We sell small floor-care appliances to households through discount and online shops. Our customers now ask for a robot vacuum cleaner that keeps a flat clean between proper cleanings.

1. Volume is 50,000 a year. It is a cheap product, and cost decides most arguments.
2. It must pass under furniture: at most 100 mm high and 380 mm in length and width, soft bristles excepted. It must be able to turn out of a dead end on the spot. At most 3.5 kg.
3. Rated 14.4 V and 24 W. At that draw it runs 1.3 hours on a charge.
4. It charges from our 24 V adapter (5.5 x 2.1 mm barrel plug) and on our dock, which has two contacts 42 mm apart, 38 mm above the floor, and a 38 kHz infrared beacon.
5. It picks up dust, crumbs and hair from hard floors and short-pile carpet, over a path at least 140 mm wide, at 0.2 m/s or more. It also cleans along skirting boards.
6. It crosses door strips up to 8 mm high.
7. It holds 0.15 kg of dirt, at least 0.3 litres. Emptying it, and clearing hair from whatever turns against the floor, takes no tools.
8. It doesn't drive off stairs. It turns away from furniture at a push under 6 N. Everything stops when it is lifted.
9. It shines a 1 W UV-A lamp on the floor, dark when lifted.
10. It must pass IEC 60335-2-2, with any motor stalled.
11. Leave places for a clip-on mop plate, to be designed later.
12. We have an appliance maker's usual shop: machining, plastics, sheet metal and an assembly line. Suppliers offer castings, extrusions, rubber, turned and headed parts, springs, cut sheet goods, electronics, motors and batteries.

# The design

## What 24 W and 100 mm leave room for

The wheels, the side sweeper, the lamp and the logic take about 10.5 W, which leaves some 13 W for picking up dirt. The load cases are:

- **Driving:** about 3.15 kg with a full bin, at 0.26 m/s.
- **Door strip:** 8 mm, met by the front support first and then by the wheels.
- **Jam:** a roller stalled by a cord.
- **Lifted:** both wheels hanging.

| Choice | Taken | Rejected, and why |
|---|---|---|
| Plan | Round, about 344 mm | A square-cornered front of the same width sweeps √(172² + 172²) = 243 mm as it turns, so it jams in a dead end |
| Pick-up | Two counter-rotating rollers and a small fan | Suction alone: a 140 x 10 mm mouth at 20 m/s needs 7 W of air power, about 24 W at a small fan's motor |
| Battery | 12 Ni-MH sub-C cells, 0.55 kg | Lithium cells are lighter, but need a protection circuit and transport tests; the mass limit doesn't ask for them |
| Wheels | Sprung trailing arms | Fixed axles lose grip when the nose or belly is lifted |
| Fan | In the bin | In the chassis it needs an air joint at every emptying. The price is two electrical contacts and a bin that can't be rinsed whole |

The wheel axis lies 4 mm behind the body's centre, so the robot turns almost within its own outline. The bin fills the rear and the rollers the middle. The battery and a single caster go in front, where the pack keeps the nose down.

## Keeping the wheels on the floor

Each arm is 55.8 mm from pivot to axle and swings 24°, so the wheel drops 23 mm. Its spring pulls about 11 N on a lug 41 mm above the pivot: 11 × 41 / 55 = 8 N at the tyre. I estimate 10.5 N of weight on each wheel. In easy driving the arm therefore rests on its upper stop and the floor gap stays at 10 mm; a hard pull forward can swing the arm down.

The arm is also the gearbox. The motor sits on the pivot axis, so its wires hardly move. Four stages give 26·32·38·42 / 12⁴ = 64:1. The drive is rated at 0.15 N m per wheel and limited to 0.5 N m. Climbing 8 mm takes 10.5 N × 22.6 mm = 0.24 N m, so it holds for short spells. At the limit the last mesh carries 0.5 / 0.0126 = 40 N, or 40 / (5.8 × 0.6 × 0.35) = 33 MPa at the tooth root. Acetal and nylon gears take that, but their life needs a test.

The wheel overhangs its bearings. The outer bush carries 10.5 × 22.3 / 10.2 = 23 N at rest, so both bushes are sintered bronze.

## A brush head that floats

A rubber beater knocks dirt loose and a bristle roller throws it over a comb into the bin. The beater is 170 mm long, and the outer tufts stand 161 mm apart. The head hangs on two rear trunnions and rests in front on tabs. It tips 5.5° or rises 5 mm, which lifts its heels from 4 to 9 mm above the floor.

One motor drives both rollers, at 9.5:1 and, through an idler, 5:1 the other way. At 840 rpm its 7 W, less about 25 % in gears and bearings, gives some 0.06 N m at the bristle roller for both together. Carpet drag must be measured against that.

Each roller has a moulded square in a flared socket at the gear end and a slip-on cap at the other. One snap-in retainer holds both, so they swing out by hand.

The 50 mm impeller at 9,000 rpm has a tip speed of 23.6 m/s: 1.2 × 23.6² × 0.6 = 400 Pa. That is enough only for fine dust, which a squeegee gathers into a 3.4 mm slot ahead of the filter.

A three-armed side brush at the right front reaches nearly 50 mm beyond the body.

## Stairs, furniture and hands

Four infrared sensors look down near the rim. The front pair stands 27 mm ahead of the caster's contact, which is 0.1 s at full speed. None looks down at the rear, so the robot may only back over ground it has just crossed.

The bumper slides 4 mm on two springs of 0.22 N/mm. It breaks its light barriers after 1.3 mm, at 2 × 8.3 × 0.22 = 3.7 N plus friction. A switch at the end of each arm's drop tells the controller that a wheel hangs, and it stops the motors and the lamp.

## What the main pieces are made of

| Pieces | Material | Process | What it asks of the shape |
|---|---|---|---|
| Chassis, shell, bumper, arms, head, most of the bin | ABS | Injection moulding | Walls near 2 mm, mostly 0.6° draft, 3.2° where mould halves shut on each other |
| Gears | Acetal, PA6 | Injection moulding | Unlike plastics in mesh; gates sunk below running faces |
| Impeller, roller caps, latch | Acetal | Injection moulding | Drafted blades and faces |
| Tyres, beater, squeegee, bin plug | TPE | Injection moulding | Stretch, barbs, a trapped flange or a knurled shaft to hold them |
| Bin floor, lens, cliff windows | PC | Injection moulding | Gates out of sight |
| UV window; filter frame | Acrylic; PP | Injection moulding | Mostly flat plates |
| Axles, caster and brush-head pins, caster stem | C10C steel | Cold heading | Knurls where they sit in plastic |
| Roller shafts | Stainless 304 | Cold heading | Plain rod, knurled |
| Contact strips; reflector | Phosphor bronze; stainless 304 | Stamping | Constant thickness, open bends |
| Filter, gasket; bumper window | Felt, foam; PC film | Die cutting | Flat outlines; the film is then curved |

At 50,000 a year the moulds pay for themselves. Springs and circuit boards are made to our drawings. Motors, pack, lamp, switches, bushes, tufts, screws and the side brush's rubber ring are bought.

## Power and wiring

At 12 V the motors take (0.5 + 0.75 + 0.12 + 0.35) × 12 = 20.6 W. The lamp and the logic add about 3 W. With every motor at its limit the current is 4.6 A, under the 5 A fuse while that is cool. It is a resettable one and trips at less when warm, so its rating in the closed body has to be worked out. Shunts let the controller cut a stalled brush, side brush or fan, and the wheel bridges limit themselves.

Leads to the main board end in keyed plugs, nearly all at its edge. Wheel leads pass through the bay's roof at the arm's pivot. Those to the top and the bumper lie in loops, so they can be plugged in with the top held up.

## Assembly and service

Wheel units, brush head, caster and bin are built aside. Sensors, lamp and side-brush motor go into the chassis first. The caster follows from below, held by a clip, and then the wheels and the head, held in by their covers. Then come the springs, switches and main board. The bin slides in and the top closes over it. The bumper's lower strip, battery, door and side brush finish the job. The battery is reached through its door with two screws.

## Against the brief

The changes called for in this table are not yet in the model: it still has the 2.2 Ah cells, the low side-brush hub with its stiff arms and a caster roller that doesn't pull off by hand.

| Target | Verdict |
|---|---|
| Height, length, width | Met: 90 mm; 344 x 344 mm over bumper, latch and catch |
| Turning on the spot | Met: the front swings on a radius of 175 mm, so it needs a circle of about 350 mm |
| 3.5 kg | Met on the estimate, 3.0 kg empty; to be weighed |
| 14.4 V, 24 W, 1.3 h | 14.4 V met by 12 cells of 1.2 V; 24 W is the estimate above, to be measured. The run isn't shown: 14.4 × 2.2 / 24 = 1.32 h is under 2 % over, and at 1.7 A down to the 12 V cut-off the cells give less than their nominal 2.2 Ah. An aged pack falls short. Before release the pack needs sub-C cells of larger capacity, and a timed run |
| Plug and dock | Plug and contacts met: 42 mm apart at 38 mm. Homing on the beacon with three receivers is to be tested |
| Path and speed | Met: 161 mm and 0.26 m/s |
| Pick-up, skirting | To be tested; it sweeps edges on its right side only |
| 8 mm strips | Missed at a slant: the side brush's hub, only 2.6 mm above the floor, then strikes first. Straight on, to be tested, from a standstill and with a run-up: the ramp ahead of the caster's roller reaches down to 4 mm, which leaves the roller a step of about 4.4 mm. With 8.4 N on the caster this takes 8.4 × 1.33 = 11.2 N, so the tyres need a friction of 11.2 / 21 = 0.53. A ramp that ended at 6.5 mm would ask for about 19 N, more than they can grip. The hub then drags over the strip once the caster has crossed it. Before release the hub must be sunk into the chassis, more than 8 mm above the floor, with steeper tufts in place of its stiff arms, which would strike the right wheel's cover there. How such tufts leave the recess and still reach the skirting has to be worked out. The wheels come last and ask for the most grip: with nothing behind to push them, a square edge takes a friction of 22.6 / 28 = 0.81, which a dusty tyre can't be counted on to give. The tread's blocks, 2.2 mm deep with gaps of nearly 4 mm, may hook over the edge; if they slip in the test, the tyres need a softer compound or deeper blocks |
| 0.15 kg, 0.3 l | Volume met: about 10,000 mm² × 35 mm = 0.35 l for coarse dirt. How much of it stays in behind a sill 7 mm high is to be tested |
| Emptying and hair without tools | Met for bin, rollers and side brush; missed for caster and wheels, which don't come out by hand. A screw in the side brush would need a tool, so a rubber ring on the shaft, squeezed by 0.25 mm all round, holds the hub until it is pulled off; its hold has to be tested. Before release the caster's roller, with its pin, must snap into the turntable, so that both pull off by hand. Jaws that spring far enough and a hold for the fingers have to be worked out, and their hold tested. Question to the buyer: may the wheels stay fixed, with hair picked out in place? |
| Stairs, lifting | To be tested |
| Push under 6 N | 3.7 N plus friction; to be tested |
| UV-A lamp | 1 W met; going dark when lifted is to be tested |
| IEC 60335-2-2 | To be tested with each motor stalled in turn, also with its electronic cut-out or limiter failed |
| Mop plate | Met: pockets in the bin floor, a catch behind |
| Low cost | Not costed; parts, moulds and assembly have to be priced before release |

design.py (build123d, millimetres) builds the pieces and their assembly, and ends with product, the parts list, where each made piece names the folder of its shop programs. Its other words: bodies: what moves as one, the first standing still; joins: how the copies of a body hold; joints: a tree, each at 0 in the pose drawn; stops: copies that meet at the end of a range; couples: gears, screws, belts and cables; followers: pushed along until they touch; rolls: how it runs on the floor; springs: their two ends; cables: drawn only; order: each copy with the way it comes from, and how far; show: about six seconds of the product at work; along: threaded on before the wire is fixed; bends: pressed aside as the other moves; yearly: how many are made in a year; spec: the ratings, loads, sizes and flows of such a product; drives: what moves each axis; tools: tool points with their payload. Part 1 of 4:

FILE: design.py
"""Round floor-cleaning robot with a beater, a bristle roller, a side brush and a fan in its bin."""

from functools import cache
from math import acos, asin, atan2, cos, degrees, hypot, pi, radians, sin, sqrt, tan

from build123d import *


# The front is -y and the robot's left is +x. It stands on the floor, its wheel arms on their upper stops; lifted, they hang 24 degrees lower.

# Mouldings and screws
WALL, THIN, DRAFT, PIN_DRAFT, SEAM = 2, 1.8, 0.6, 0.8, 0.3
BIG, SMALL = 2.9, 2.2  # tapping screws
PILOT, CLEAR, BOSS = {BIG: 2.3, SMALL: 1.75}, {BIG: 3.2, SMALL: 2.5}, {BIG: 6, SMALL: 4.5}
PRESS, RUN, GEAR_PLAY = 0.06, 0.2, 0.15  # interference of a knurled pin or a captive bush in plastic; play of a moulded bearing, and of a gear on its pin
SHUT_OFF = 3.2  # lean of an edge along which the two halves of a mould shut on each other
LEAD, BUSH_PLAY = 0.3, 0.06  # lead-in of a bore; a steel journal is this much under its sintered bush

# Body
FLOOR, FLAT_R, BODY_R, RIM_Z, SPLIT_Z = 10, 140, 169.5, 26, 28
SLOPE = (RIM_Z - FLOOR) / (BODY_R - FLAT_R)
NOSE_R, FRONT_Y, FRONT_R, SIDE_X, NOTCH_Y = 160.5, 8, 163.5, 159, 2
DECK_Z, DECK_ROUND, PLATE_R, PLATE_T = 87, 6, 158, 3
SHELL_SPRUE, PLATE_SPRUE, LENS_SPRUE, RELIEF_D, RELIEF_H = (0, 0), (0, 15), (32, -92), 9, 0.6  # each sprue's stub has a relief in the face that it lies on
ROOM_Z, KNEE_R = 8, 5  # where the draft of the chassis's bays begins; the inside of the dish's knee
HORN_SCREW, HORN_Z = (123.5, 93), 36
HORN_BOSS, HORN_BOSS_Z = (114.5, 105), 27  # a screw from inside keeps each horn cover on while the top is off
SHELL_SCREWS = [(HORN_SCREW, HORN_Z), ((40, -31), 61), ((40, -88), 61)]  # place and seat; the last two lie in the battery bay
SPRUE = (0, -6)  # the sprue's stub locates the main board
PIPS = [(72, -75), (119, 39.5)]

# Battery and bottom covers
BATTERY_X, BATTERY_Y, BATTERY_Z, CELL_D, CELL_L = 46.8, (-95, -23.5), 57, 23, 44.7  # twelve sub-C cells
KEY_RIB, PULL_TAB = (2, 4.8), (15, 50)  # width and length of the rib that keys the pack, and of its pull ribbon
TERMINAL_Y, TERMINAL_Z, TERMINAL_SCREW, LEAF_X = -88, 62.5, 14, (-5, 0, 5)  # the spring connector over the pack
DOOR_X, DOOR_Y, DOOR_SCREW, DOOR_TAB = 50, -99, (39, -17.2), (28, 38)
VENTS, VENT_Y = (-5.2, 0, 5.2), (-71, -43)
COVER_X, COVER_Y, COVER_NOTCH, COVER_SCREW, EAR_SCREW, EAR_Z = 132.5, -68.5, -49.5, (56.5, -19), (126.5, -71.8), 16
COVER_TAB = (62, 85)
HORN = [(105.5, 78), (143.5, 78), (133, 98.5), (118, 115.5), (105.5, 103)]

# Wheel units: the arm's own x runs from pivot to axle, its z outward from its inner face
PIVOT_Y, PIVOT_Z, ARM_X, ARM_W, ARM_SEAM, ARM_R, ARM_END_R, ARM_DROP = -51, 28, 114, 15, 11, 14.8, 18.5, 24
TYRE_R, TYRE_IN, TYRE_Z, BLOCKS, TREAD, STRETCH = 36, 30, (18.2, 36), 28, 2.2, 0.6
WHEEL_M, PINION, WHEEL_TEETH, SHIFT, BACKLASH = 0.6, 12, (26, 32, 38, 42), 0.3, 0.1  # 64 to 1
STAGES = [sum(WHEEL_M * (PINION + n) / 2 for n in WHEEL_TEETH[:k]) for k in range(5)]
ARM_L = STAGES[-1]
ARM_RISE = degrees(asin((TYRE_R - PIVOT_Z) / ARM_L))
GEAR_Z, GEAR_W, AXLE_GEAR_W, PINION_L, MOTOR_TIP, GEAR_PIN, GEAR_PIN_L = (2.2, 11.8), 3.4, 5.8, 5.4, 6.4, 2, 13.8
AXLE_WEB = 2.4
GATE_SINK, GATE_W, GATE_PIP, GATE_R = 0.5, 3, 2.4, {"wheel": 4, "axle": 7.7, "compound": 5.2, "idler": 4.3}  # gates lie under the faces that run or seat
SLEEVE_D, STUB_D, SADDLE_X, LUG_R = 28, 8, (109.4, 111.7), 41
ARM_SCREWS = [(x, s * y) for x, y in ((7, 11.3), (45, 13.5)) for s in (1, -1)]
INNER_BUSH, OUTER_BUSH, AXLE_COLLAR = (3, 5), (5, 8), (7, 0.8)  # bore and outside; the gear's shoulder and its length
AXLE = [(INNER_BUSH[0] - BUSH_PLAY, 0.6, 7), (6, 7, 12.8), (OUTER_BUSH[0] - BUSH_PLAY, 12.8, 19.5), (4.5, 19.5, 28.5)]  # diameter, from, to
TUNNEL_X, TUNNEL_Y, TUNNEL_Z = (112, 130), (-67.5, 27.5), TYRE_R + ARM_END_R
WELL_X, WELL_Y, WELL_Z = (126.5, 152.5), (-36, 44), 74
MOTOR_BAY_X, MOTOR_BAY_Y, MOTOR_BAY_Z, LEAD_X = 58, (-66.5, -35.5), 44, 66
SPRING_X, ANCHOR_Y, ANCHOR_W, LUG_FRONT, PEG_D = 119.5, 8, 3.4, -61, 3.6
LUG_PEG = (PIVOT_Y - LUG_R * sin(radians(ARM_RISE)), PIVOT_Z + LUG_R * cos(radians(ARM_RISE)))
SPRING_Y = (LUG_PEG[0] - PEG_D / 2 - 0.4, ANCHOR_Y + ANCHOR_W + 1)  # the spring's loops pass in front of the peg and behind the post

# Motors: can, length, boss, shaft, half the pitch of the front threads, thread
WHEEL_MOTOR, BRUSH_MOTOR, FAN_MOTOR = (24.4, 30.8, 6.4, 2, 8.5, 3), (27.7, 37.8, 10, 2.3, 8, 2.5), (32, 19.5, 6.5, 2, 8.5, 2.5)
BRUSH_TABS, HALL_ANGLE = 5, 165  # the two Hall sensors stand five and a half poles apart

# Coil springs: wire, outer diameter, active coils, free and fitted length
ARM_SPRING, INITIAL_TENSION = (0.8, 7, 46, 49.5, SPRING_Y[1] - SPRING_Y[0]), 2.5  # its lengths take in both loops; newtons
BUMPER_SPRING, LATCH_SPRING = (0.4, 5, 12, 25, 18), (0.5, 5.6, 7, 17, 12)

# Caster
CASTER_Y, CASTER_WELL, CASTER_Z, CASTER_TURN, TRAIL = -124, 50, 34.5, -35, 13
CASTER_BUSH = (4, 7)
TABLE_R, ROLLER_R, ROLLER_L, CASTER_PIN, STEM_D, STEM_Z, CASTER_TOP = 23.5, 11, 22, 3, CASTER_BUSH[0] - BUSH_PLAY, (24, 48.5), 44.5
TABLE_LOW, TABLE_TOP, SKID_X, SKID_Z, SKID_ANGLE, ROLLER_WEB = 4, 16, 8, 14, 30, 1  # the turntable's leading side is a ramp for sills
CASTER_PIN_L, WASHER_T = 36, 0.8

# Side brush
SIDE_AT, SIDE_TURN, HUB_R, HUB_Z, SIDE_ARM, SIDE_BEND, SIDE_DROOP, SIDE_TUFT = (-109, -88), -77, 11.8, (2.6, 8.4), 20.5, -24, 9, 60
SIDE_TUFT_Z = 5
SIDE_HEX, SIDE_SEATS, SIDE_MOTOR_TURN, SIDE_EARS, SIDE_EAR_Z, SIDE_AXIS = 5, (3.6, 5.9), -15, [(8, -18), (24, -9)], 26, (9, 29)  # the seats are the lower ends of the shaft's groove and of its hexagon
SIDE_RING, SIDE_GRIP = (2.94, 4.6), 4.5  # an O-ring 3 x 1 in the shaft's groove, drawn squeezed, and the hub's bore that squeezes it

# Brush head: places on the cheeks are (y, z)
BAY_X, BAY_Y, BAY_Z = 109.8, (-13.5, 77), 66
HEAD_PIVOT, TRUNNION_D, TRUNNION_X, HEAD_LIFT, HEAD_RISE = (70, 30), 6, 113, 5.5, 5  # it tips on its trunnions, and they rise in their slots
HEAD_Y, HEAD_LOW, HEAD_TOP, HEAD_RAMP = (-11, 75), 4, 60.5, (10, 7.5)
TONGUE_X, TONGUE_L, TONGUE_ROOM_Z = (COVER_TAB[0] + 4, COVER_TAB[1] - 4), 1.5, 23.5  # the hood's tongues stay on the covers' tabs while its rear is up
HOOD_X, GEAR_SEAM, GEAR_COVER_X, CHEEK_X = (-85.5, 94), -100.5, -107, 108.5
BEATER, BEATER_R, BEATER_X, VANES, NOTCH_PITCH = (8, 15), 13.7, (-81, 89), 6, 35.7
BRUSH, BRUSH_R, CORE_D, FLANGE_D, FLANGE_X = (50, 26), 26, 13.6, 37, (-81.9, 92.1)
TUFT_ROWS, ROW_TUFTS, TUFT_PITCH, TUFT_X, TUFT_LEAD, TUFT_ZERO, TUFT_D, TUFT_DEPTH = 4, 24, 7, -76.5, 232, -3, 2.5, 3.3
SHAFT_D, SHAFT_X, JOURNAL_D, BUSH_D, CAP_W = 5, (-91.5, 103), 12, 15, 11
SQUARE, SQUARE_TIP, SOCKET_PLAY, SOCKET_LAND, SOCKET_FLARE = 7, -90.5, 0.5, 4, 12  # a roller swings out of its square socket by hand
HEAD_M, COMPOUND, IDLER, BRUSH_TEETH, HEAD_MOTOR, HEAD_PIN = 0.8, (48, 16), 20, 38, (10, 46), 3  # 9.5 and 5 to 1
INNER_GEARS, OUTER_GEARS, PIN_FLOOR, COMPOUND_PIN_L, IDLER_PIN_L = (-97, -92), (-102.2, -97.6), 1.5, 18, 10
HOOD_LUGS, COVER_BOSSES = [(-4.5, 30), (63, 56.3)], [(-5.5, 37), (53, 52), (68, 11.5)]
HOOD_DOWELS, DOWEL_D, DOWEL_L, BRUSH_MOTOR_TIP = [(-4.5, 26), (54, 56.3)], 2, 2.5, 17
CATCH_Y, CATCH_X, CATCH_Z, CLIP_TOP = 62.6, (99.3, 105.4), 9.5, 20  # the retainer's clip
HOOK_Y, HOOK_Z, NOSE_Z = -5.8, 12.5, 10  # the edge that its nose hooks over
LIP_Y, LIP_Z = (18, 30), 11.5  # its lip takes the rollers' end thrust

# Bin
BIN_X, BIN_Y, BIN_KNEE, BIN_R, TRAY_Z, LID_Z, FASCIA_Z = 105.5, 79.5, 103, 161.3, 31, 68.3, 78.7
BIN_DECK = TRAY_Z + WALL
BAY_END, BAY_END_LEAN, LID_X = 168, 4, 116.5  # the leaning ends of the bay's walls, and the lid's corners, which pass the top shell
RAIL_END, RAIL_Z = 127, 50  # the lid rides on two rails that reach behind the bin's centre of mass
BIN_SCREWS, BIN_SEAT, MOP_POCKETS = [(100, 97.5), (97, 122.5), (54, 145.5)], 22, [(100, 87), (99.5, 109)]
SQUEEGEE_X, SQUEEGEE_Y, SLOT_Y, SLOT_RIBS = 95, (83, 98), (88, 91.4), 16
FILTER, FILTER_Z, FILTER_BARS, FILTER_POSTS = [(54, 106), (75, 150)], 24, 7, [(40, 108), (62.5, 130), (25, 153)]
FILTER_TAB, FILTER_LIFT, FELT_T, FELT_SQUEEZE, SQUEEZE, FLANGE_T = 84, 0.6, 1, 0.1, 0.25, 1.5
HATCH_X, HATCH_Z, PLUG_T, PLUG_RIB_X = 78, FLOOR + WALL + FLANGE_T, 2, 28  # the way to fine dust and filter
MOUTH_X, MOUTH_Z, COMB_SCREWS = (-82, 89), 63, [(-45, 85.5), (52, 85.5)]
FAN_AT, FAN_R, FAN_BLADES, VOLUTE_AT, VOLUTE_R, FAN_Z, DUCT_X = (0, 136), 25, 11, (-1.2, 134.4), 27.8, 45, (-29, -13)
FAN_SCREWS, FAN_BACK, GASKET_T, FAN_TIP, IMPELLER_GAP = [(31.3, 134.4), (22, 157), (-33.7, 134.4)], 166.3, 1.5, 11.5, 2.6
LID_SCREWS, FASCIA_ANGLES, FASCIA_R = [(93.5, 90.5), (49.5, 95)], (14, 38), 164.3
LATCH_Y, LATCH_Z, LATCH_T, LATCH_TOP, LATCH_TRAVEL, RAMP = (155.5, 159), 59, 3, 77, 4.5, 31
CONTACT_X, CONTACT_Y, CARRIER_Y, CARRIER_Z, BIN_SWITCH_X = 12, 114, 94, 76, 0  # the switch stands in line with the latch
STRIP_T, STRIP_W, STRIP_RUN, STRIP_ANGLE = 0.3, 7, (5, 6), 20
RIVET_D, RIVET_HOLE, RIVET_HEAD, WAVE_T, RIVET_GRIP = 4, 4.2, 1.2, 0.5, 2.85  # semi-tubular rivet 4 x 6 over a wave washer and an M4 solder tag

# Bumper
BUMPER_Y, BUMPER_R, BUMPER_END, BUMPER_Z, STRIP_Z, TRAVEL = 2, 172, -8, 86.3, (24.6, 27.6), 4
STRIP_SCREW_R, STRIP_ANGLES, STRIP_X = 166.5, (21.6, 38, 51, 79), 160.6
BAND_ANGLE, PAD_Z, PAD_T = 76, (43, 48), 1  # the window and the rubber pad run round to the flanks
BUMPER_ARM_X, BUMPER_TIP, GUIDE_Y, GUIDE_Z, FLAG_Y, BARRIER_AT, BARRIER_Z = 70, -98, -126, 78, (-114, -107.3), (82, -106), 67
BARRIER_PIN, LOCATOR_D = 11, 1.8
WINDOW_Z, WINDOW_R, WINDOW_T, DOCK_ANGLE, DOCK_Z = (52, 66), 170.9, 0.8, 7, 38
RECEIVERS, RECEIVER_R, RECEIVER_HOLE, WALL_ANGLE, WALL_SENSOR_R, EYE_HOLE = (-17, 0, 17), 165.7, 3.5, -69, 163.8, 4.2

# Sensors, lamp, panel and boards
CLIFFS, CLIFF_L, CLIFF_W, CLIFF_H, CLIFF_EAR, CLIFF_FLANGE, CLIFF_WALL = [(51, -138), (147.7, -51)], 24, 8.5, 13, -8.5, 1.5, 1.1
EYE_X, DIVIDER_T, SENSOR_PIN, SENSOR_LEAD = 4.4, 1.8, (0, 2), (-8.5, 1.27)  # emitter and detector, the wall between them, the board's pin, its leads and their pitch
CASTER_SENSOR_Z, CASTER_HOLES, CASTER_LEAD = 40, [(-8.5, 0), (9, 0)], (4.5, 2)  # screw and pin, leads and their pitch
UV_AT, UV_TURN, UV_SIZE, UV_RIBS = (76.5, -95), 33, (33, 24), 9
REFLECTOR_T, REFLECTOR_L, REFLECTOR_W, REFLECTOR_Z, UV_EAR, INVERTER = 0.4, 34, 22, (19, 26), 19.5, (27, -24, 6)
PANEL_TURN, PANEL_R, PANEL_W, PANEL_H, ROCKER_X, JACK_X = 153, 161, 38, 19, 6.5, -11
ROCKER, ROCKER_CUT, ROCKER_DEPTH, ROCKER_TABS = (21, 15), (19.2, 13), 20, (0, 7)
DISPLAY_Y, DISPLAY_Z, DISPLAY_SCREW, KEY_X, KEY_Y, LENS = -104, 80, 29.5, (-16, 0, 16), -14, (76, 54)
BOARD_T, BOARD_Z, BOARD_SCREWS = 1.6, 71, [(30, -29), (-30, -29), (0, 56)]
BOARD_WAY = 9  # two of the top shell's bosses pass through the board
BOARD = [(92, 64), (92, -16), (64, -16), (64, -36), (46, -40), (46, -68), (40, -74)]
BOARD_RESTS = [(70, 59), (76, -11)]
SOCKETS = {  # the middle of each mouth, the way it faces in degrees from +x, its pins and their pitch; leads that would do harm if swapped have plugs of unlike series
    "battery": (0, -74, 270, 3, 3.96), "display": (-16, -74, 270, 4, 2), "caster": (16, -74.5, 270, 3, 2.5),
    "right front cliff": (-30, -74, 270, 3, 2), "left front cliff": (30, -74, 270, 3, 2),
    "left wheel": (46, -50, 0, 6, 2), "right wheel": (-46, -50, 180, 6, 2), "lamp": (46, -63, 0, 2, 2), "side brush": (-46, -63, 180, 2, 2),
    "left bump": (64, -29, 0, 3, 2.5), "right bump": (-64, -29, 180, 3, 2.5),
    "left drop": (92, -8, 0, 2, 1.25), "right drop": (-92, -8, 180, 2, 1.25), "left cliff": (92, 4, 0, 3, 2), "right cliff": (-92, 4, 180, 3, 2),
    "bumper": (92, 22, 0, 8, 2), "brush": (-26, 10, 180, 2, 2), "switch": (-92, 38, 180, 2, 3.96), "jack": (-92, 54, 180, 2, 2.5),
    "fan": (-22, 64, 90, 2, 2), "bin": (46, 64, 90, 2, 1.25), "wall": (-92, 20, 180, 3, 2),
}
POWER_PINS, POWER_HOLE = 13.6, 1.7  # the pins of the two power sockets stand this far behind the mouth
BRUSH_LEAD = (-35, 10)  # the hole for the brush motor's lead


# Sketches and features that many pieces share

def rect(x0, x1, y0, y1, r=0):
    with BuildSketch() as sketch:
        with Locations(((x0 + x1) / 2, (y0 + y1) / 2)):
            RectangleRounded(abs(x1 - x0), abs(y1 - y0), r) if r else Rectangle(abs(x1 - x0), abs(y1 - y0))
    return sketch.sketch


def discs(d, *places):
    with BuildSketch() as sketch:
        with Locations(*(places or [(0, 0)])):
            Circle(d / 2)
    return sketch.sketch


def poly(points, r=0, corners=None):
    """With r, all its corners are rounded, or those of the given numbers."""
    turn = sum(a[0] * b[1] - a[1] * b[0] for a, b in zip(points, [*points[1:], points[0]]))
    with BuildSketch() as sketch:
        Polygon(*(points if turn > 0 else points[::-1]), align=None)
        if r:
            fillet([sketch.vertices().sort_by_distance((*points[k], 0))[0] for k in corners or range(len(points))], r)
    return sketch.sketch


def slot(a, b, d):
    with BuildSketch() as sketch:
        with Locations(((a[0] + b[0]) / 2, (a[1] + b[1]) / 2)):
            SlotCenterToCenter(hypot(b[0] - a[0], b[1] - a[1]), d, rotation=degrees(atan2(b[1] - a[1], b[0] - a[0])))
    return sketch.sketch


def grown(outline, by):
    with BuildSketch() as sketch:
        add(outline)
        offset(amount=by, kind=Kind.INTERSECTION)
    return sketch.sketch


def pair(outline):
    """An outline on the left side, and its image on the right."""
    return [outline, Rot(0, 180, 0) * outline]


def both(*places):
    return [(s * x, y) for x, y in places for s in (1, -1)]


def symmetric(points):
    return [*points, *((-x, y) for x, y in points[::-1])]


def polar(r, angle, about=(0, 0)):
    return about[0] + r * cos(radians(angle)), about[1] + r * sin(radians(angle))


def placed(frame, *places):
    return [tuple((frame * Pos(*p)).position)[:len(p)] for p in places]


def drafted(outlines, z0, z1, draft=None, on=Plane.XY):
    """Prisms that narrow from z0 toward z1. Those up to 3 mm high stay straight."""
    draft = (DRAFT if abs(z1 - z0) > 3.01 else 0) if draft is None else draft
    solids = []
    for face in [f for outline in (outlines if isinstance(outlines, list) else [outlines]) for f in outline.faces()]:
        solid = Solid.extrude(Pos(0, 0, z0) * face, (0, 0, z1 - z0))
        if draft:
            solid = solid.draft([f for f in solid.faces() if abs(f.normal_at().Z) < 0.01], Plane((0, 0, z0), z_dir=(0, 0, z1 - z0)), draft)
        solids.append(on.location * solid)
    return solids


def prism(outline, z0, z1, draft=None, on=Plane.XY):
    return Part(drafted(outline, z0, z1, draft, on))


def pad(outlines, z0, z1, draft=None, on=Plane.XY):
    add(drafted(outlines, z0, z1, draft, on))


def pocket(outlines, z0, z1, draft=None, on=Plane.XY):
    add(drafted(outlines, z0, z1, draft, on), mode=Mode.SUBTRACT)


def coved(outlines, z0, z1, r, draft=None):
    """Drafted prisms, rounded along every edge but those at z0."""
    return [s.fillet(r, [e for e in s.edges() if abs(e.center().Z - z0) > 0.01]) for s in drafted(outlines, z0, z1, draft)]


def hollow(outlines, z0, z1, wall, draft=None):
    """A pocket whose inside corners are rounded with half the wall."""
    add(coved(outlines, z0, z1, wall / 2, draft), mode=Mode.SUBTRACT)


def blended(solids, r):
    """Joins the solids, and rounds the inside corners in which they meet."""
    whole = solids[0].fuse(*solids[1:]).solid()
    return whole.fillet(r, [e for e in new_edges(*solids, combined=whole) if e.center().Z > ROOM_Z + 0.1])


def round_roots(part, z, r):
    """Rounds the roots of what stands free on the floor at this height."""
    floors = [f for f in part.faces().filter_by(Plane.XY) if abs(f.center().Z - z) < 0.01]
    fillet([e for f in floors for wire in f.inner_wires() for e in wire.edges()], r)


def shut_off(height):
    """How far a shut-off leans over this height."""
    return height * tan(radians(SHUT_OFF))


def keep(solid):
    add(solid, mode=Mode.INTERSECT)


def remove(solids):
    add(solids, mode=Mode.SUBTRACT)


def bore(d, places, z0, z1, on=Plane.XY):
    pocket(discs(d, *places), z0, z1, 0, on)


def seat(d, places, mouth, end, lead=LEAD):
    """Bores with a lead-in at the mouth."""
    hole = turned([(0, mouth), (d / 2 + lead, mouth), (d / 2, mouth + (lead if end > mouth else -lead)), (d / 2, end), (0, end)])
    remove([Pos(*at) * hole for at in places])


def dowels(d, places, root, tip):
    """Moulded locating pins, chamfered at the tip."""
    pin = turned([(0, root), (d / 2, root), (d / 2, tip - (LEAD if tip > root else -LEAD)), (d / 2 - LEAD, tip), (0, tip)])
    add([Pos(*at) * pin for at in places])


def cored(d, places, mouth, end):
    """Holes from drafted core pins, true to size halfway down."""
    pocket(discs(d + abs(end - mouth) * tan(radians(PIN_DRAFT)), *places), mouth, end, PIN_DRAFT)


def bosses(screw, places, root, tip, deep=None):
    """Screw bosses, full size at the tip, with the pilot hole cored from there."""
    pad(discs(BOSS[screw] + 2 * abs(tip - root) * tan(radians(DRAFT)), *places), root, tip, DRAFT)
    cored(PILOT[screw], places, tip, root if deep is None else tip + (deep if root > tip else -deep))


def turned(profile):
    """A solid of revolution about z, from its (radius, z) corners or a sketch of them."""
    return Solid.revolve(Plane.XZ.location * (poly(profile) if isinstance(profile, list) else profile).face(), 360, Axis.Z)


def rod(d, z0, z1, lead=0.2):
    return turned([(0, z0), (d / 2 - lead, z0), (d / 2, z0 + lead), (d / 2, z1 - lead), (d / 2 - lead, z1), (0, z1)])


def drilled(d, depth):
    """A drilled hole along -z, with its point."""
    return turned([(0, -depth), (d / 2, 0.3 * d - depth), (d / 2, 1), (0, 1)])


@cache
def gear_outline(module, teeth, shift=0):
    """Involute teeth at 20 degrees, the first along +x."""
    pitch, pressure = module * teeth / 2, radians(20)
    base, root, tip = pitch * cos(pressure), pitch - module * (1.25 - shift), pitch + module * (1 + shift)
    thick = module * (pi / 2 + 2 * shift * tan(pressure)) - BACKLASH / 2

    def half(r):
        roll = acos(min(base / r, 1))
        return degrees(thick / 2 / pitch + tan(pressure) - pressure - tan(roll) + roll)

    radii = [root, (max(root, base) + tip) / 2 - 0.15 * module, tip]
    edges = []
    for k in range(teeth):
        at = 360 * k / teeth
        up, down = [polar(r, at - half(r)) for r in radii], [polar(r, at + half(r)) for r in radii[::-1]]
        edges += [Edge.make_three_point_arc(*up), Edge.make_line(up[-1], down[0]), Edge.make_three_point_arc(*down),
                  Edge.make_line(down[-1], polar(root, at + 360 / teeth - half(root)))]
    return Sketch([Face(Wire(edges))])


def meshed(a, teeth_a, turn_a, b, teeth_b):
    """How far the gear at b is turned to mesh with the one at a."""
    line = degrees(atan2(b[1] - a[1], b[0] - a[0]))
    return line + 180 + 180 / teeth_b - (turn_a - line) * teeth_a / teeth_b


def between(a, from_a, b, from_b):
    """The place at these distances from a and b, to the right of the line from a to b."""
    span = hypot(b[0] - a[0], b[1] - a[1])
    return polar(from_a, degrees(atan2(b[1] - a[1], b[0] - a[0]) - acos((from_a ** 2 + span ** 2 - from_b ** 2) / (2 * from_a * span))), a)


# The skin

def skin_z(x, y):
    return FLOOR + max(hypot(x, y) - FLAT_R, 0) * SLOPE


def skin_line(depth):
    knee = FLAT_R - depth * (hypot(1, SLOPE) - 1) / SLOPE
    return [(0, FLOOR + depth), (knee, FLOOR + depth), (185, FLOOR + depth + (185 - knee) * SLOPE)]


@cache
def skin(outer, inner=None):
    """The layer between two depths under the dished underside; without the second, all that lies above."""
    return turned(skin_line(outer) + ([(185, 100), (0, 100)] if inner is None else skin_line(inner)[::-1]))


def dished(depth):
    """All that lies under the chassis's inner face, whose knee is rounded."""
    return Rot(0, 0, 90) * turned(poly(skin_line(depth) + [(185, 0), (0, 0)], KNEE_R, [1]))


def dome(r, low, top, round_r):
    """A drafted drum with a rounded top edge."""
    with BuildSketch() as section:
        Polygon((0, low), (r, low), (r - (top - low) * tan(radians(DRAFT)), top), (0, top), align=None)
        fillet(section.vertices().group_by(Axis.Y)[-1].sort_by(Axis.X)[-1], round_r)
    return Rot(0, 0, 90) * turned(section.sketch)


def wall_plan(by=0):
    """The body's wall seen from above: set back behind the bumper, and full at the rear, where the rim trims it."""
    x = SIDE_X + by
    front = discs(2 * (FRONT_R + by), (0, FRONT_Y)) & rect(-x, x, -180, -1)
    return front + poly(symmetric([(x, -1), (x, NOTCH_Y - 0.4 * by), (x + 20, NOTCH_Y + 20 - 0.4 * by), (x + 20, 180)]))


def bin_bay(by=0, front=BIN_Y - 0.5):
    x, knee = BIN_X + by, BIN_KNEE - 0.414 * by
    return poly(symmetric([(x, front), (x, knee), (x + 30, knee + 30), (x + 30, 185)]))


def door_outline(by=0):
    return rect(-DOOR_X - by, DOOR_X + by, DOOR_Y - by, 0, 9 + by) & rect(-60, 60, -110, BAY_Y[0] + max(by, 0))


def cover_outline(by=0):
    x, y = EAR_SCREW
    plate = poly([(DOOR_X - by, COVER_Y - by), (COVER_X + by, COVER_Y - by), (COVER_X + by, PIVOT_Y + 4 + by), (TUNNEL_X[1] - by, PIVOT_Y + 4 + by),
                  (TUNNEL_X[1] - by, COVER_NOTCH + by), (TUNNEL_X[0] + by, COVER_NOTCH + by), (TUNNEL_X[0] + by, BAY_Y[0] + by), (DOOR_X - by, BAY_Y[0] + by)])
    return plate + slot((x, y), (x, y + 12), 2 * (COVER_X - x + by) - 0.6)


def ear_neck(by=0):
    x, y = EAR_SCREW
    return rect(x - 3 - by, x + 2.4 + by, y + 2, PIVOT_Y - 14)


def horn_outline(by=0):
    with BuildSketch() as sketch:
        add(grown(poly(HORN), by) if by else poly(HORN))
        fillet(sketch.vertices().sort_by(Axis.X)[-1], 3 + by)
    return sketch.sketch


def cliff_frames():
    """Each cliff window's place: x along the rim, y outward, z = 0 under its flange."""
    return [Pos(x, y, skin_z(x, y) + CLIFF_H) * Rot(0, 0, degrees(atan2(y, x)) - 90) for x, y in both(*CLIFFS)]


def cliff_outline(by=0):
    end = (CLIFF_L - CLIFF_W) / 2
    return slot((-end, 0), (end, 0), CLIFF_W + 2 * by)


def flat(frame):
    return Pos(frame.position.X, frame.position.Y) * Rot(0, 0, frame.orientation.Z)


UV_FRAME = Pos(*UV_AT) * Rot(0, 0, UV_TURN)
SIDE_FRAME = Pos(*SIDE_AT) * Rot(0, 0, SIDE_MOTOR_TURN)
PANEL_PLAN = Rot(0, 0, PANEL_TURN - 90)  # x along the rim, y outward
CASTER_SENSOR_FRAME = Pos(0, CASTER_Y + TRAIL, CASTER_SENSOR_Z + BOARD_T) * Rot(0, 180, 0)  # face down, over the roller as it trails
SWITCH_T, SWITCH_PINS, PLUNGER_X, PLUNGER_D, PLUNGER_OUT = 5.8, 3.25, -1.5, 1.6, 7.6  # long-stroke detector switch
STROKE, PRESSED, BIN_PRESSED = 2.2, 1.5, 1.9  # it trips at 0.7; the bin presses deeper, for the play of its latch
LUG_W, LUG_T, TUNNEL_TOP = 4, 3, TUNNEL_Z + WALL


def dropped_lug(z):
    """Where the rear edge of an arm's lug stands at this height, once the wheel hangs free."""
    return PIVOT_Y + (z - PIVOT_Z) * tan(radians(ARM_DROP - ARM_RISE)) + LUG_W / cos(radians(ARM_DROP - ARM_RISE))


DROP_SWITCH = (ARM_X + LUG_T / 2 - PLUNGER_X, dropped_lug(TUNNEL_TOP + (SWITCH_T + PLUNGER_D) / 2) - PRESSED + PLUNGER_OUT)
BIN_SWITCH = (BIN_SWITCH_X - PLUNGER_X, BIN_Y + BIN_PRESSED - PLUNGER_OUT)
SWITCH_FRAMES = [Pos(*DROP_SWITCH, TUNNEL_TOP + SWITCH_T) * Rot(180, 0, 0), Pos(*both(DROP_SWITCH)[1], TUNNEL_TOP) * Rot(0, 0, 180), Pos(*BIN_SWITCH, BAY_Z + WALL)]
SWITCH_SEATS = (TUNNEL_TOP, TUNNEL_TOP, BAY_Z + WALL)
TERMINAL_SCREWS = both((TERMINAL_SCREW, TERMINAL_Y))
FINGER_Y = BAY_Y[1] + 8  # the back of the horn cover's finger


ANCHOR_BARB, PANEL_FOOT = LUG_PEG[1] + 1, PANEL_W / 2 + shut_off(PANEL_H)


def anchor_prisms(y0, y1, top):
    """They taper like the springs' posts, and have their size at the barb."""
    outline = grown(rect(SPRING_X - ANCHOR_W / 2, SPRING_X + ANCHOR_W / 2, y0, y1), shut_off(ANCHOR_BARB - TUNNEL_Z + 1))
    return drafted(pair(outline), TUNNEL_Z - 1, top, SHUT_OFF)


def anchor_windows():
    return anchor_prisms(ANCHOR_Y + ANCHOR_W, ANCHOR_Y + ANCHOR_W + 2, ANCHOR_BARB)


def chassis_bays():
    """The large bays that open downward: outlines and the height of their roofs."""
    return {
        "battery": ([rect(-BATTERY_X, BATTERY_X, *BATTERY_Y, 4)], BATTERY_Z),
        "caster": ([discs(CASTER_WELL, (0, CASTER_Y))], CASTER_Z),
        "brush": ([rect(-BAY_X, BAY_X, *BAY_Y)], BAY_Z),
        "tunnel": (pair(rect(*TUNNEL_X, *TUNNEL_Y)), TUNNEL_Z),
        "motor": (pair(rect(MOTOR_BAY_X, TUNNEL_X[0] + 3, *MOTOR_BAY_Y)), MOTOR_BAY_Z),
        "well": (pair(rect(*WELL_X, *WELL_Y)), WELL_Z),
    }


@cache
def bay_walls():
    """The bays' outer forms. Their edges are rounded with one wall more than their inside corners, and those that touch are blended."""
    forms = {name: ([grown(o, WALL) for o in outlines], z) for name, (outlines, z) in chassis_bays().items()}
    forms["tunnel"] = pair(forms["tunnel"][0][0] + rect(BAY_X - 8, TUNNEL_X[0], BAY_Y[0] + 4, TUNNEL_Y[1] + WALL)), TUNNEL_Z  # it runs into the brush bay's wall
    battery, caster, *rest = (s for outlines, z in forms.values() for s in coved(outlines, ROOM_Z, z + WALL, 1.5 * WALL))
    return battery, caster, blended(rest, 0.75 * WALL)


def rim():
    """The rim that carries the top shell, rounded into the dish on both sides."""
    room = (prism(wall_plan(-2.3) & discs(2 * BODY_R - 4.6), SPLIT_Z + 1, 11) - dished(WALL - 0.05)).solid()
    foot = [e for e in room.edges() if e.center().Z < SPLIT_Z + 0.9 and hypot(e.center().X, e.center().Y) > FLAT_R + KNEE_R]
    parts = dished(WALL - 0.05).solid(), prism(wall_plan(), FLOOR + 1, SPLIT_Z).solid()
    block = parts[0].fuse(parts[1]).solid()
    nose = [e for e in new_edges(*parts, combined=block) if e.center().Y < -FLAT_R / 2]
    return block.fillet(WALL / 2, nose) - room.fillet(WALL / 2, foot)


def chassis_rooms():
    """The small rooms that open downward, likewise."""
    slot_half = TRUNNION_D / 2 + RUN + SEAM
    return [
        (pair(rect(TUNNEL_X[1] - 3, COVER_X + 0.6, PIVOT_Y - 4.3, PIVOT_Y + 4.3)), PIVOT_Z + STUB_D / 2 + RUN / 2),
        (pair(rect(BAY_X - 3, TRUNNION_X + 0.8, HEAD_PIVOT[0] - 5, BAY_Y[1]) + rect(BAY_X - 0.5, TRUNNION_X + 0.8, BAY_Y[1], FINGER_Y + 0.5)), HEAD_PIVOT[1] + RUN),
        (pair(rect(BAY_X - 2.5, TRUNNION_X + 0.7, HEAD_PIVOT[0] - slot_half, HEAD_PIVOT[0] + slot_half)), HEAD_PIVOT[1] + TRUNNION_D / 2 + HEAD_RISE),
        (pair(discs(11.4, HORN_SCREW)), HORN_Z),
        (pair(discs(5.4, HORN_BOSS)), HORN_BOSS_Z),
        (pair(rect(TONGUE_X[0] - 2, TONGUE_X[1] + 2, HEAD_Y[0] - TONGUE_L - 2.3, HEAD_Y[0], WALL / 2)), TONGUE_ROOM_Z),
    ]


def ledge_outline(by):
    return [door_outline(by), *pair(cover_outline(by)), *pair(horn_outline(by))]


def door_tab_rooms():
    return pair(rect(DOOR_TAB[0] - 0.5, DOOR_TAB[1] + 0.5, DOOR_Y - 0.1, BATTERY_Y[0] + 2))


@cache
def make_chassis():
    rooms, roof, (battery, caster, bays) = chassis_rooms(), BAY_Z + WALL, bay_walls()
    with BuildPart() as chassis:
        add(blended([dished(WALL), battery, bays], WALL / 2))
        add(blended([dished(WALL), caster], WALL / 2))
        add(rim())
        ledges = blended([dished(2 * WALL), battery, bays], WALL / 2)
        add([s & ledges for s in drafted([o & discs(2 * BODY_R - 5.4) for o in ledge_outline(WALL)], 5, SPLIT_Z, 0)])
        for outlines, z in rooms:
            pad([grown(o, WALL) for o in outlines], ROOM_Z, z + WALL)
        add(prism(grown(bin_bay(front=BAY_Y[1] - 4), WALL), ROOM_Z, roof) & prism(Rot(0, 0, 45) * rect(-BAY_END, BAY_END, -BAY_END, BAY_END), ROOM_Z, roof + 1, BAY_END_LEAN))
        pad(rect(-9.5, 9.5, BATTERY_Y[0] - 6, BATTERY_Y[0] - 1), ROOM_Z, CASTER_Z + WALL - 0.5)  # joins the caster's well to the battery bay
        for at, z in SHELL_SCREWS[1:]:
            pad(discs(11.2, *both(at)), BATTERY_Z, z + WALL)
        pad(discs(12.5, *both(EAR_SCREW)), ROOM_Z, EAR_Z + WALL)
        for frame in cliff_frames():  # collars and bosses of the cliff sensors
            pad(flat(frame) * (cliff_outline(1.7) + slot((0, -4), (0, CLIFF_EAR), 4.9)), ROOM_Z, frame.position.Z)
        pad([flat(frame) * rect(-12, 12, 0, 7.4) for frame in cliff_frames()[:2]], ROOM_Z, cliff_frames()[0].position.Z - 0.5)  # the front collars join the rim
        pad(pair(rect(WELL_X[1] - 8, WELL_X[1] + 1.7, WELL_Y[0] - 6.5, WELL_Y[0] + 1)), ROOM_Z, cliff_frames()[2].position.Z - 0.5)  # the side collars join the wheel wells
        x, y = WELL_X[1] + 1, WELL_Y[0]
        pad(pair(poly([(x, y - 4), (x + 2, y - 4), (x + 4.3, y + 5), (x, y + 5)])), ROOM_Z, SPLIT_Z - 0.5)  # and the wells join the rim
        pad(pair(rect(BIN_X + 0.8, BAY_X - 1.2, BAY_Y[1], FINGER_Y + 2.9)), ROOM_Z, HEAD_PIVOT[1] + WALL)
        bosses(BIG, placed(UV_FRAME, (0, UV_EAR), (0, -UV_EAR)), FLOOR + 1, REFLECTOR_Z[0], 7)
        bosses(BIG, placed(SIDE_FRAME, *SIDE_EARS), FLOOR + 1, SIDE_EAR_Z, 8.5)
        pad([UV_FRAME * rect(INVERTER[0] - 2.3, INVERTER[0] + 2.3, y - 2, y + 2) for y in INVERTER[1:]], FLOOR + 1, 36)
        pad([PANEL_PLAN * o for o in pair(rect(PANEL_FOOT + 0.5, PANEL_FOOT + 4.5, PANEL_R - 3.6, PANEL_R + 2.2))], 18, SPLIT_Z + 14)
        pad(SIDE_FRAME * rect(37, 38.6, SIDE_AXIS[0] - 7, SIDE_AXIS[0] + 7), FLOOR + 1, SIDE_AXIS[1] - WHEEL_MOTOR[0] / 2)
        keep(skin(0))
        lands = [flat(frame) * cliff_outline(1.5) for frame in cliff_frames()[2:]]  # the side collars keep their wall, in the reliefs of the bumper's strip
        keep(prism((wall_plan(0.5) + (discs(2 * NOSE_R) & rect(-SIDE_X, SIDE_X, -180, -30)) + lands) & discs(2 * BODY_R), 0, 90, 0))
        add(Pos(0, CASTER_Y) * turned([(0, 12.7), (26.5, 12.7), (33, 19.5), (0, 19.5)]) - skin(1))  # blends round the caster's well and the side brush's seat
        add(Pos(*SIDE_AT) * turned([(0, 11), (14.5, 11), (19.5, 21.5), (0, 21.5)]) - skin(1))
        for outlines, z in chassis_bays().values():
            hollow(outlines, ROOM_Z, z, WALL)
        remove([s for outlines, z in rooms for s in drafted(outlines, ROOM_Z, z)])
        pocket(bin_bay(front=BAY_Y[1] - 4), ROOM_Z, BAY_Z)
        pocket(bin_bay(), ROOM_Z, roof + 2)
        for at, z in SHELL_SCREWS[1:]:
            pocket(discs(7.2, *both(at)), BATTERY_Z - 1, z)
        remove([s & skin(-1, WALL) for s in drafted(ledge_outline(SEAM / 2), 5, 40, 0)])  # rebates for the door and the covers
        pocket(pair(discs(9, EAR_SCREW) + ear_neck(SEAM)), FLOOR, EAR_Z)
        pocket(door_tab_rooms(), FLOOR + 1, FLOOR + 2 * WALL + SEAM, 0)
        pocket(pair(rect(DOOR_TAB[0] - 0.5, DOOR_TAB[1] + 0.5, DOOR_Y - 3.5, DOOR_Y)), FLOOR + WALL, FLOOR + 5, 0)

        # upper saddles of the wheel arms, and the brush head's upper stop
        pad(pair(rect(*SADDLE_X, MOTOR_BAY_Y[0] - 1, MOTOR_BAY_Y[1] + 1)), MOTOR_BAY_Z + 1, PIVOT_Z + 0.5)
        pocket(discs(SLEEVE_D + RUN, (PIVOT_Y, PIVOT_Z)), -SADDLE_X[1] - 0.1, -SADDLE_X[0] + 0.1, 0, Plane.YZ)
        pocket(discs(SLEEVE_D + RUN, (PIVOT_Y, PIVOT_Z)), SADDLE_X[0] - 0.1, SADDLE_X[1] + 0.1, 0, Plane.YZ)
        pad(pair(rect(94, 100, 19, 27)), BAY_Z + 1, HEAD_TOP + HEAD_RISE)

        # the bin's rails with their lead-in, and the battery's key
        lead_in = poly([(BIN_KNEE, RAIL_Z), (RAIL_END, RAIL_Z), (RAIL_END, LID_Z - 1.2), (RAIL_END - 2.5, LID_Z), (BIN_KNEE, LID_Z)])
        add(prism(pair(rect(BIN_X - 0.5, BIN_X + 1.5, BIN_KNEE, RAIL_END)), LID_Z, RAIL_Z) & prism(lead_in, -BAY_X, BAY_X, 0, Plane.YZ))
        pad(rect(CELL_D - KEY_RIB[0] / 2, CELL_D + KEY_RIB[0] / 2, BATTERY_Y[0] - 1, BATTERY_Y[0] + KEY_RIB[1]), BATTERY_Z + 1, FLOOR + 10)

        # seat of the side brush, and the caster's bearing
        pad(discs(30, SIDE_AT), 19.5, FLOOR - 1)
        hollow(discs(26.4, SIDE_AT), 20, FLOOR + 1, WALL)
        bore(9.4, [SIDE_AT], FLOOR - 2, FLOOR + 2)
        pad(discs(11, (0, CASTER_Y)), CASTER_Z + 1, CASTER_TOP)
        seat(CASTER_BUSH[1] - PRESS, [(0, CASTER_Y)], CASTER_Z, CASTER_TOP)
        screw, pin = placed(CASTER_SENSOR_FRAME, *CASTER_HOLES)
        bosses(SMALL, [screw], CASTER_Z + 1, CASTER_SENSOR_Z, 5.5)
        pad(discs(3.6, pin), CASTER_Z + 1, CASTER_SENSOR_Z)
        dowels(LOCATOR_D, [pin], CASTER_SENSOR_Z, CASTER_SENSOR_Z + 2)
        pocket(rect(-12.5, 12.5, CASTER_Y + 20, DOOR_Y + 1), FLOOR, FLOOR + 0.8)  # the step between the well and the door

        # windows, slots and cable ways
        for frame in cliff_frames():
            pocket(flat(frame) * cliff_outline(0.2), frame.position.Z, FLOOR - 1)
            bore(PILOT[SMALL], placed(frame, (0, CLIFF_EAR)), frame.position.Z, frame.position.Z - 8)
            top = frame.position.Z + CLIFF_FLANGE  # an opaque wall between emitter and detector carries the board's pin
            add(prism(flat(frame) * rect(-DIVIDER_T / 2, DIVIDER_T / 2, -4.7, 5), ROOM_Z, top) & skin(0.02))
            pad(flat(frame) * discs(DIVIDER_T - 0.5, SENSOR_PIN), top - 1, top + BOARD_T)
        pocket(UV_FRAME * rect(-UV_SIZE[0] / 2, UV_SIZE[0] / 2, -UV_SIZE[1] / 2, UV_SIZE[1] / 2, 3), FLOOR - 1, FLOOR + WALL, 0)
        pocket(UV_FRAME * rect(INVERTER[0] - 0.8, INVERTER[0] + 0.8, INVERTER[1] - 0.4, INVERTER[2] + 0.4), 36, 21)
        pocket(PANEL_PLAN * rect(-PANEL_FOOT - 3, PANEL_FOOT + 3, PANEL_R - 1.8, PANEL_R + 0.3), SPLIT_Z + 14, SPLIT_Z)
        pocket(pair(rect(TUNNEL_X[0] + 1, WELL_X[0] - 3.4, LUG_FRONT - 0.4, dropped_lug(TUNNEL_TOP))), TUNNEL_Z - 1, TUNNEL_TOP, 0)
        pocket(pair(rect(LEAD_X - 6, LEAD_X + 6, PIVOT_Y - 8, PIVOT_Y + 8, 3)), MOTOR_BAY_Z - 1, MOTOR_BAY_Z + WALL, 0)
        pocket(rect(-8.7, 8.7, TERMINAL_Y - 4.7, TERMINAL_Y + 4.7), BATTERY_Z - 1, BATTERY_Z + WALL, 0)
        bore(14, [BRUSH_LEAD], BAY_Z - 1, roof)

        # bosses, anchors and pins
        pad(pair(slot(DOOR_SCREW, (DOOR_SCREW[0], DOOR_SCREW[1] - 2.4), BOSS[BIG]) + slot(COVER_SCREW, (COVER_SCREW[0], COVER_SCREW[1] + 1.6), BOSS[BIG] + 1.2)), FLOOR + 3, FLOOR + 11.5)
        pad(discs(BOSS[BIG] + 0.2, *both(EAR_SCREW)), EAR_Z + 1, EAR_Z + 9)
        bore(PILOT[BIG], both(DOOR_SCREW, COVER_SCREW), FLOOR, FLOOR + 12.5)
        bore(PILOT[BIG], both(EAR_SCREW), FLOOR, EAR_Z + 10)
        for at, z in SHELL_SCREWS:
            bore(CLEAR[BIG], both(at), z - 1, z + WALL)
        bore(CLEAR[SMALL], both(HORN_BOSS), HORN_BOSS_Z - 1, HORN_BOSS_Z + WALL)
        bosses(SMALL, TERMINAL_SCREWS, BATTERY_Z + 1, TERMINAL_Z, 6)
        bosses(SMALL, BOARD_SCREWS[:2], BATTERY_Z + 1, BOARD_Z, 8)
        bosses(SMALL, BOARD_SCREWS[2:], roof - 1, BOARD_Z, 6)
        pad(discs(4, *both(*BOARD_RESTS)), roof - 0.5, BOARD_Z)
        pad(discs(5, SPRUE), roof - 1, WELL_Z + WALL)
        y, z, back = ANCHOR_Y, LUG_PEG[1], ANCHOR_Y + ANCHOR_W  # a braced post with a barb takes each spring's rear loop
        hook = poly([(y - 9, TUNNEL_Z + 1), (back + 1.3, TUNNEL_Z + 1), (back + 1.3, z + 1.8), (back - 0.5, z + 3.4), (y, z + 3.4), (y, z - 4.5), (y - 9, TUNNEL_TOP + 0.5)])
        add([post & prism(hook, -BODY_R, BODY_R, 0, Plane.YZ) for post in anchor_prisms(y - 10, back + 3, z + 4)])
        remove(anchor_windows())
        for frame, z in zip(SWITCH_FRAMES, SWITCH_SEATS):
            pad(discs(1.9, *placed(frame, (SWITCH_PINS, 0), (-SWITCH_PINS, 0))), z - 1, z + 5, 0)
        pocket(discs(3.5, *both(*PIPS)), FLOOR, FLOOR + 0.4)
    return chassis.part


@cache
def make_battery_door():
    with BuildPart() as door:
        pad(door_outline(-SEAM / 2) + discs(9.6, *both(DOOR_SCREW)), FLOOR, FLOOR + WALL)
        pad(pair(rect(*DOOR_TAB, DOOR_Y - 2.6, DOOR_Y + 2.2)), FLOOR + WALL, FLOOR + 2 * WALL - 0.2)
        pocket([rect(x - 0.9, x + 0.9, *VENT_Y) for x in VENTS], FLOOR, FLOOR + WALL)
        bore(CLEAR[BIG], both(DOOR_SCREW), FLOOR, FLOOR + WALL)
        bore(6.2, both(DOOR_SCREW), FLOOR, FLOOR + 0.8)
    return door.part

@cache
def make_left_cover():
    with BuildPart() as cover:
        add(prism(cover_outline(-SEAM / 2), 5, 30, 0) & skin(0, WALL))
        add(prism(discs(8.4, EAR_SCREW), FLOOR, EAR_Z) & skin(0.5))
        pad(rect(*COVER_TAB, BAY_Y[0] - 1, HEAD_Y[0] + 1.5), FLOOR, FLOOR + WALL)  # the brush head rests on this tab
        pad(rect(*SADDLE_X, MOTOR_BAY_Y[0] + 0.6, MOTOR_BAY_Y[1] - 0.6), FLOOR + 1, PIVOT_Z - 5)
        ribs = [rect(MOTOR_BAY_X + 1, x, PIVOT_Y + s * 13.1, PIVOT_Y + s * 14.7) for x, s in ((SADDLE_X[0] + 1, 1), (TUNNEL_X[1] - 0.8, -1))]  # a tray carries the saddle's load to the screws
        ribs[1] += rect(EAR_SCREW[0] - 8, TUNNEL_X[1] - 0.8, TUNNEL_Y[0] + 0.6, PIVOT_Y - 14)
        add([s & skin(0.5) for s in drafted(ribs, FLOOR, FLOOR + 10) + drafted(ear_neck(), FLOOR, EAR_Z - SEAM)])
        pad(rect(MOTOR_BAY_X + 1.5, SADDLE_X[0] + 0.5, PIVOT_Y - 14, PIVOT_Y + 14), FLOOR + 1, FLOOR + 3.3)
        pocket(discs(SLEEVE_D + RUN, (PIVOT_Y, PIVOT_Z)), SADDLE_X[0] - 1, SADDLE_X[1] + 1, 0, Plane.YZ)
        pad(rect(TUNNEL_X[1] + 0.2, COVER_X - 0.2, PIVOT_Y - 3.8, PIVOT_Y + 3.8), FLOOR + 1.5, PIVOT_Z - STUB_D / 2 - RUN / 2)
        bore(CLEAR[BIG], [COVER_SCREW, EAR_SCREW], FLOOR, EAR_Z)
        bore(6.2, [COVER_SCREW], FLOOR, FLOOR + 0.8)
        pocket(discs(6.3, EAR_SCREW), FLOOR, EAR_Z - 1.4)
    return cover.part


def mirrored(part, about=Plane.YZ):
    with BuildPart() as other:
        add(part)
        mirror(about=about, mode=Mode.REPLACE)
    return other.part


def make_right_cover():
    return mirrored(make_left_cover())


HORN_EDGE, FINGER_Z = HORN[0][1] + SEAM / 2, HEAD_PIVOT[1] - 5.5


def finger_step():
    """The room under a horn cover's finger. Its back leans forward from the cover's edge."""
    outline = rect(BAY_X - 4, TRUNNION_X + 4, 55, HORN_EDGE)
    return prism(outline, FLOOR, FLOOR + WALL) + prism(outline, FLOOR + WALL, FINGER_Z, SHUT_OFF)


@cache
def make_left_horn():
    y, z = HEAD_PIVOT
    with BuildPart() as horn:
        add(prism(horn_outline(-SEAM / 2), 5, 35, 0) & skin(0, WALL))
        add(prism(discs(10.8, HORN_SCREW), FLOOR, HORN_Z) & skin(0.5))
        pad(rect(BAY_X + 0.1, TRUNNION_X + 0.2, BAY_Y[1] + 1.3, FINGER_Y), FLOOR + 1, z)  # a finger that carries the head's trunnion
        add(prism(rect(BAY_X + 0.1, TRUNNION_X + 0.2, BAY_Y[1] - 1, BAY_Y[1] + 3), FLOOR + 1, FINGER_Z) - finger_step())
        pad(rect(BAY_X + 0.4, TRUNNION_X - 0.1, y - 4.5, BAY_Y[1] + 2), FINGER_Z, z)
        pocket(discs(TRUNNION_D + RUN, HEAD_PIVOT), BAY_X - 1, TRUNNION_X + 1, 0, Plane.YZ)
        pocket(discs(7.4, HORN_SCREW), FLOOR, HORN_Z - 1.6)
        add(prism(discs(BOSS[SMALL] + 0.3, HORN_BOSS), FLOOR, HORN_BOSS_Z) & skin(0.5))
        cored(PILOT[SMALL], [HORN_BOSS], HORN_BOSS_Z, HORN_BOSS_Z - 6)
        bore(CLEAR[BIG], [HORN_SCREW], FLOOR, HORN_Z)
    return horn.part


def make_right_horn():
    return mirrored(make_left_horn())


# Top shell and bumper

LEDGE_Z = BUMPER_Z - WALL - SEAM  # the bumper's flange slides on the deck at this height
TROUGH_Z = DECK_Z - BUMPER_SPRING[1] - 0.4


def bumper_recess(by=0):
    arms = pair(rect(BUMPER_ARM_X - 8.3 - by, BUMPER_ARM_X + 8.3 + by, -160, BUMPER_TIP + TRAVEL + 0.5 + by))
    return rect(-190, 190, -190, BUMPER_END - shut_off(LEDGE_Z - STRIP_Z[1]) + TRAVEL + 1 + by) - (discs(2 * (147.5 - by)) - arms)


def troughs(by=0):
    half = BUMPER_SPRING[1] / 2 + 0.3 + by
    return pair(rect(BUMPER_ARM_X - half, BUMPER_ARM_X + half, BUMPER_TIP - 2 - by, BUMPER_TIP + BUMPER_SPRING[4] + by))


def shell_notches():
    """Openings in the top shell's lower edge: for the bin, the switch panel, the side cliff sensors, the wall sensor and the bumper's leads."""
    left, right = (flat(frame) * rect(-15, 15, -2, 12) for frame in cliff_frames()[2:])
    tops = [(PANEL_PLAN * rect(-PANEL_W / 2 - 0.25, PANEL_W / 2 + 0.25, PANEL_R, 178), SPLIT_Z + PANEL_H), (left, 39), (right, WINDOW_Z[1]), (rect(-25, 25, -175, -148), 48)]
    feet = [(bin_bay(front=BIN_KNEE - 5), FASCIA_Z + SEAM), *((grown(outline, shut_off(z - SPLIT_Z + 1)), z) for outline, z in tops)]
    return [s for outline, z in feet for s in drafted(outline, SPLIT_Z - 1, z, SHUT_OFF)]  # their sides lean


@cache
def make_top_shell():
    under = DECK_Z - WALL
    with BuildPart() as shell:
        pad(wall_plan(), SPLIT_Z, DECK_Z + 1)
        keep(dome(BODY_R, SPLIT_Z, DECK_Z, DECK_ROUND))
        room = prism(wall_plan(-WALL), SPLIT_Z - 1, DECK_Z) & dome(BODY_R - WALL, SPLIT_Z - 1, under, DECK_ROUND - WALL)
        room = (room - prism(bumper_recess(WALL), DECK_Z, LEDGE_Z - WALL, 0)).solid()
        corners = [e for e in room.edges() if e.center().Z > SPLIT_Z and e.center().Y < NOTCH_Y + 20 and e.length > 20 and not e.is_interior]  # round the front half
        remove(room.fillet(WALL / 2, corners) - drafted(troughs(1.6), under, TROUGH_Z - 1.6))
        hollow(bumper_recess(), DECK_Z, LEDGE_Z, WALL)
        pocket(troughs(), DECK_Z, TROUGH_Z)
        pocket(discs(RELIEF_D, PLATE_SPRUE, LENS_SPRUE), DECK_Z, DECK_Z - RELIEF_H)
        remove(shell_notches())
        for at, z in SHELL_SCREWS:  # six screw bosses, cored from above
            pad(discs(BOSS[BIG] + 1.4, *both(at)), under + 1, z + WALL)
            cored(PILOT[BIG], both(at), z, z + 13)
            pocket(discs(4.4, *both(at)), DECK_Z, z + 12)

        # guides, flag slots and sensor bosses for the bumper
        x = BUMPER_ARM_X
        pad(pair(slot((x, GUIDE_Y), (x, GUIDE_Y + TRAVEL), 9)), LEDGE_Z - 1, GUIDE_Z)
        pocket(pair(slot((x, GUIDE_Y + RUN), (x, GUIDE_Y + TRAVEL - RUN), 5.4 + 2 * RUN)), GUIDE_Z, LEDGE_Z, 0)
        pocket(pair(rect(x - 1.8, x + 1.8, FLAG_Y[0] - 0.6, FLAG_Y[1] + TRAVEL + 0.6)), LEDGE_Z - WALL, LEDGE_Z)
        bosses(SMALL, both(BARRIER_AT), under + 1, BARRIER_Z, 12)
        pins = both((x - BARRIER_PIN, BARRIER_AT[1]))  # they keep the light barriers from turning on their screws
        pad(discs(3.8, *pins), under + 1, BARRIER_Z)
        dowels(LOCATOR_D, pins, BARRIER_Z, BARRIER_Z - 2)

        # display opening
        pocket(rect(-25.5, 25.5, DISPLAY_Y - 21, DISPLAY_Y + 21, 3), under, DECK_Z)
        bosses(SMALL, both((DISPLAY_SCREW, DISPLAY_Y)), under + 1, DISPLAY_Z)

        # the ribbed roof of the bin bay, with the latch's catch and the contact carrier's bosses
        pad(pair(rect(71.2, 72.8, BIN_Y + 2, 147)) + pair(rect(27.2, 28.8, BIN_Y + 2, 162)), under + 1, LID_Z + WALL + SEAM)
        pad([rect(-104, 104, BIN_Y + 1.3, BIN_Y + 2.7), (discs(281.4) - discs(278.6)) & rect(-104, 104, 95, 150)], under + 1, FASCIA_Z + 1)
        pad(discs(17, *both((50, 115))) - discs(14.2, *both((50, 115))), under + 1, FASCIA_Z + 1)
        catch, tip, end = LATCH_Y[1] + 0.1, LATCH_TOP - LATCH_TRAVEL + 0.5, BODY_R - 3.5
        ramp = poly([(catch - 1, tip), (catch + 0.8, tip), (end + 1, tip + (end + 0.2 - catch) * tan(radians(RAMP))), (end + 1, DECK_Z), (catch - 1, DECK_Z)])
        ribs = rect(-10, 10, catch, catch + 2) + [rect(x - 0.7, x + 0.7, catch, end) for x in (-8, -2.7, 2.7, 8)]
        add(prism(ribs, under + 0.5, tip - 1) & prism(ramp, -12, 12, 0, Plane.YZ))  # the ramp presses the latch down as the bin goes in
        bosses(SMALL, both((CONTACT_X, CARRIER_Y)), under + 1, CARRIER_Z + THIN)

        # posts that keep the three switches on their pins
        pad(discs(3.4, *both((ARM_X - 2.2, DROP_SWITCH[1] - 1))), under + 1, TUNNEL_TOP + SWITCH_T + SEAM)
        pad(discs(3.4, (BIN_SWITCH[0], BIN_SWITCH[1] + 2)), under + 1, BAY_Z + WALL + SWITCH_T + SEAM)
    return shell.part


def lens_outline(by=0):
    return rect(-LENS[0] / 2 - by, LENS[0] / 2 + by, DISPLAY_Y - LENS[1] / 2 - by, DISPLAY_Y + LENS[1] / 2 + by, 14 + by)


def make_top_plate():
    with BuildPart() as plate:
        add(turned([(0, DECK_Z), (PLATE_R, DECK_Z), (PLATE_R, DECK_Z + 1), (PLATE_R - 3, DECK_Z + PLATE_T), (0, DECK_Z + PLATE_T)]))
        pocket(lens_outline(SEAM / 2), DECK_Z, DECK_Z + PLATE_T, 1)
        pocket(discs(RELIEF_D, SHELL_SPRUE), DECK_Z, DECK_Z + RELIEF_H)
    return plate.part


def make_display_lens():
    with BuildPart() as lens:
        pad(lens_outline(), DECK_Z, DECK_Z + PLATE_T, 1)
        bore(12, [(x, DISPLAY_Y + KEY_Y) for x in KEY_X], DECK_Z + PLATE_T - 1, DECK_Z + PLATE_T)  # finger wells of the touch keys
    return lens.part


STRIP_SCREWS = both(*(polar(STRIP_SCREW_R, a - 90, (0, BUMPER_Y)) for a in STRIP_ANGLES))
FRONTAL = Plane.XZ  # sketches on it are (x, z), and their depth runs toward the front
DOCK_R = BUMPER_R - (DOCK_Z - STRIP_Z[1] + 1) * tan(radians(DRAFT))
DOCKS = [Pos(0, BUMPER_Y) * Rot(0, 0, s * DOCK_ANGLE) * Pos(0, -DOCK_R, DOCK_Z) * Rot(90 - DRAFT, 0, 0) * Rot(0, 0, 90 + 90 * s) for s in (1, -1)]  # z outward, x toward the middle


def bumper_drum(depth):
    return Pos(0, BUMPER_Y) * dome(BUMPER_R - depth, STRIP_Z[1] - 1, BUMPER_Z - depth, DECK_ROUND - depth)


def bumper_half():
    """All that lies ahead of the bumper's ends."""
    return prism(rect(-190, 190, -190, BUMPER_END), STRIP_Z[1], BUMPER_Z + 1, SHUT_OFF)  # they lean


def ahead(angle):
    """The bumper's plan, turned toward the left by this angle: -y is outward."""
    return Pos(0, BUMPER_Y) * Rot(0, 0, angle)


EYE_Z, RIB_DRAFT = sum(WINDOW_Z) / 2, 0.52
RECEIVER_FRAMES = [ahead(a) * Pos(0, -RECEIVER_R, EYE_Z) * Rot(-90 - RIB_DRAFT, 0, 0) * Rot(0, 0, 180) for a in RECEIVERS]  # z inward, y up
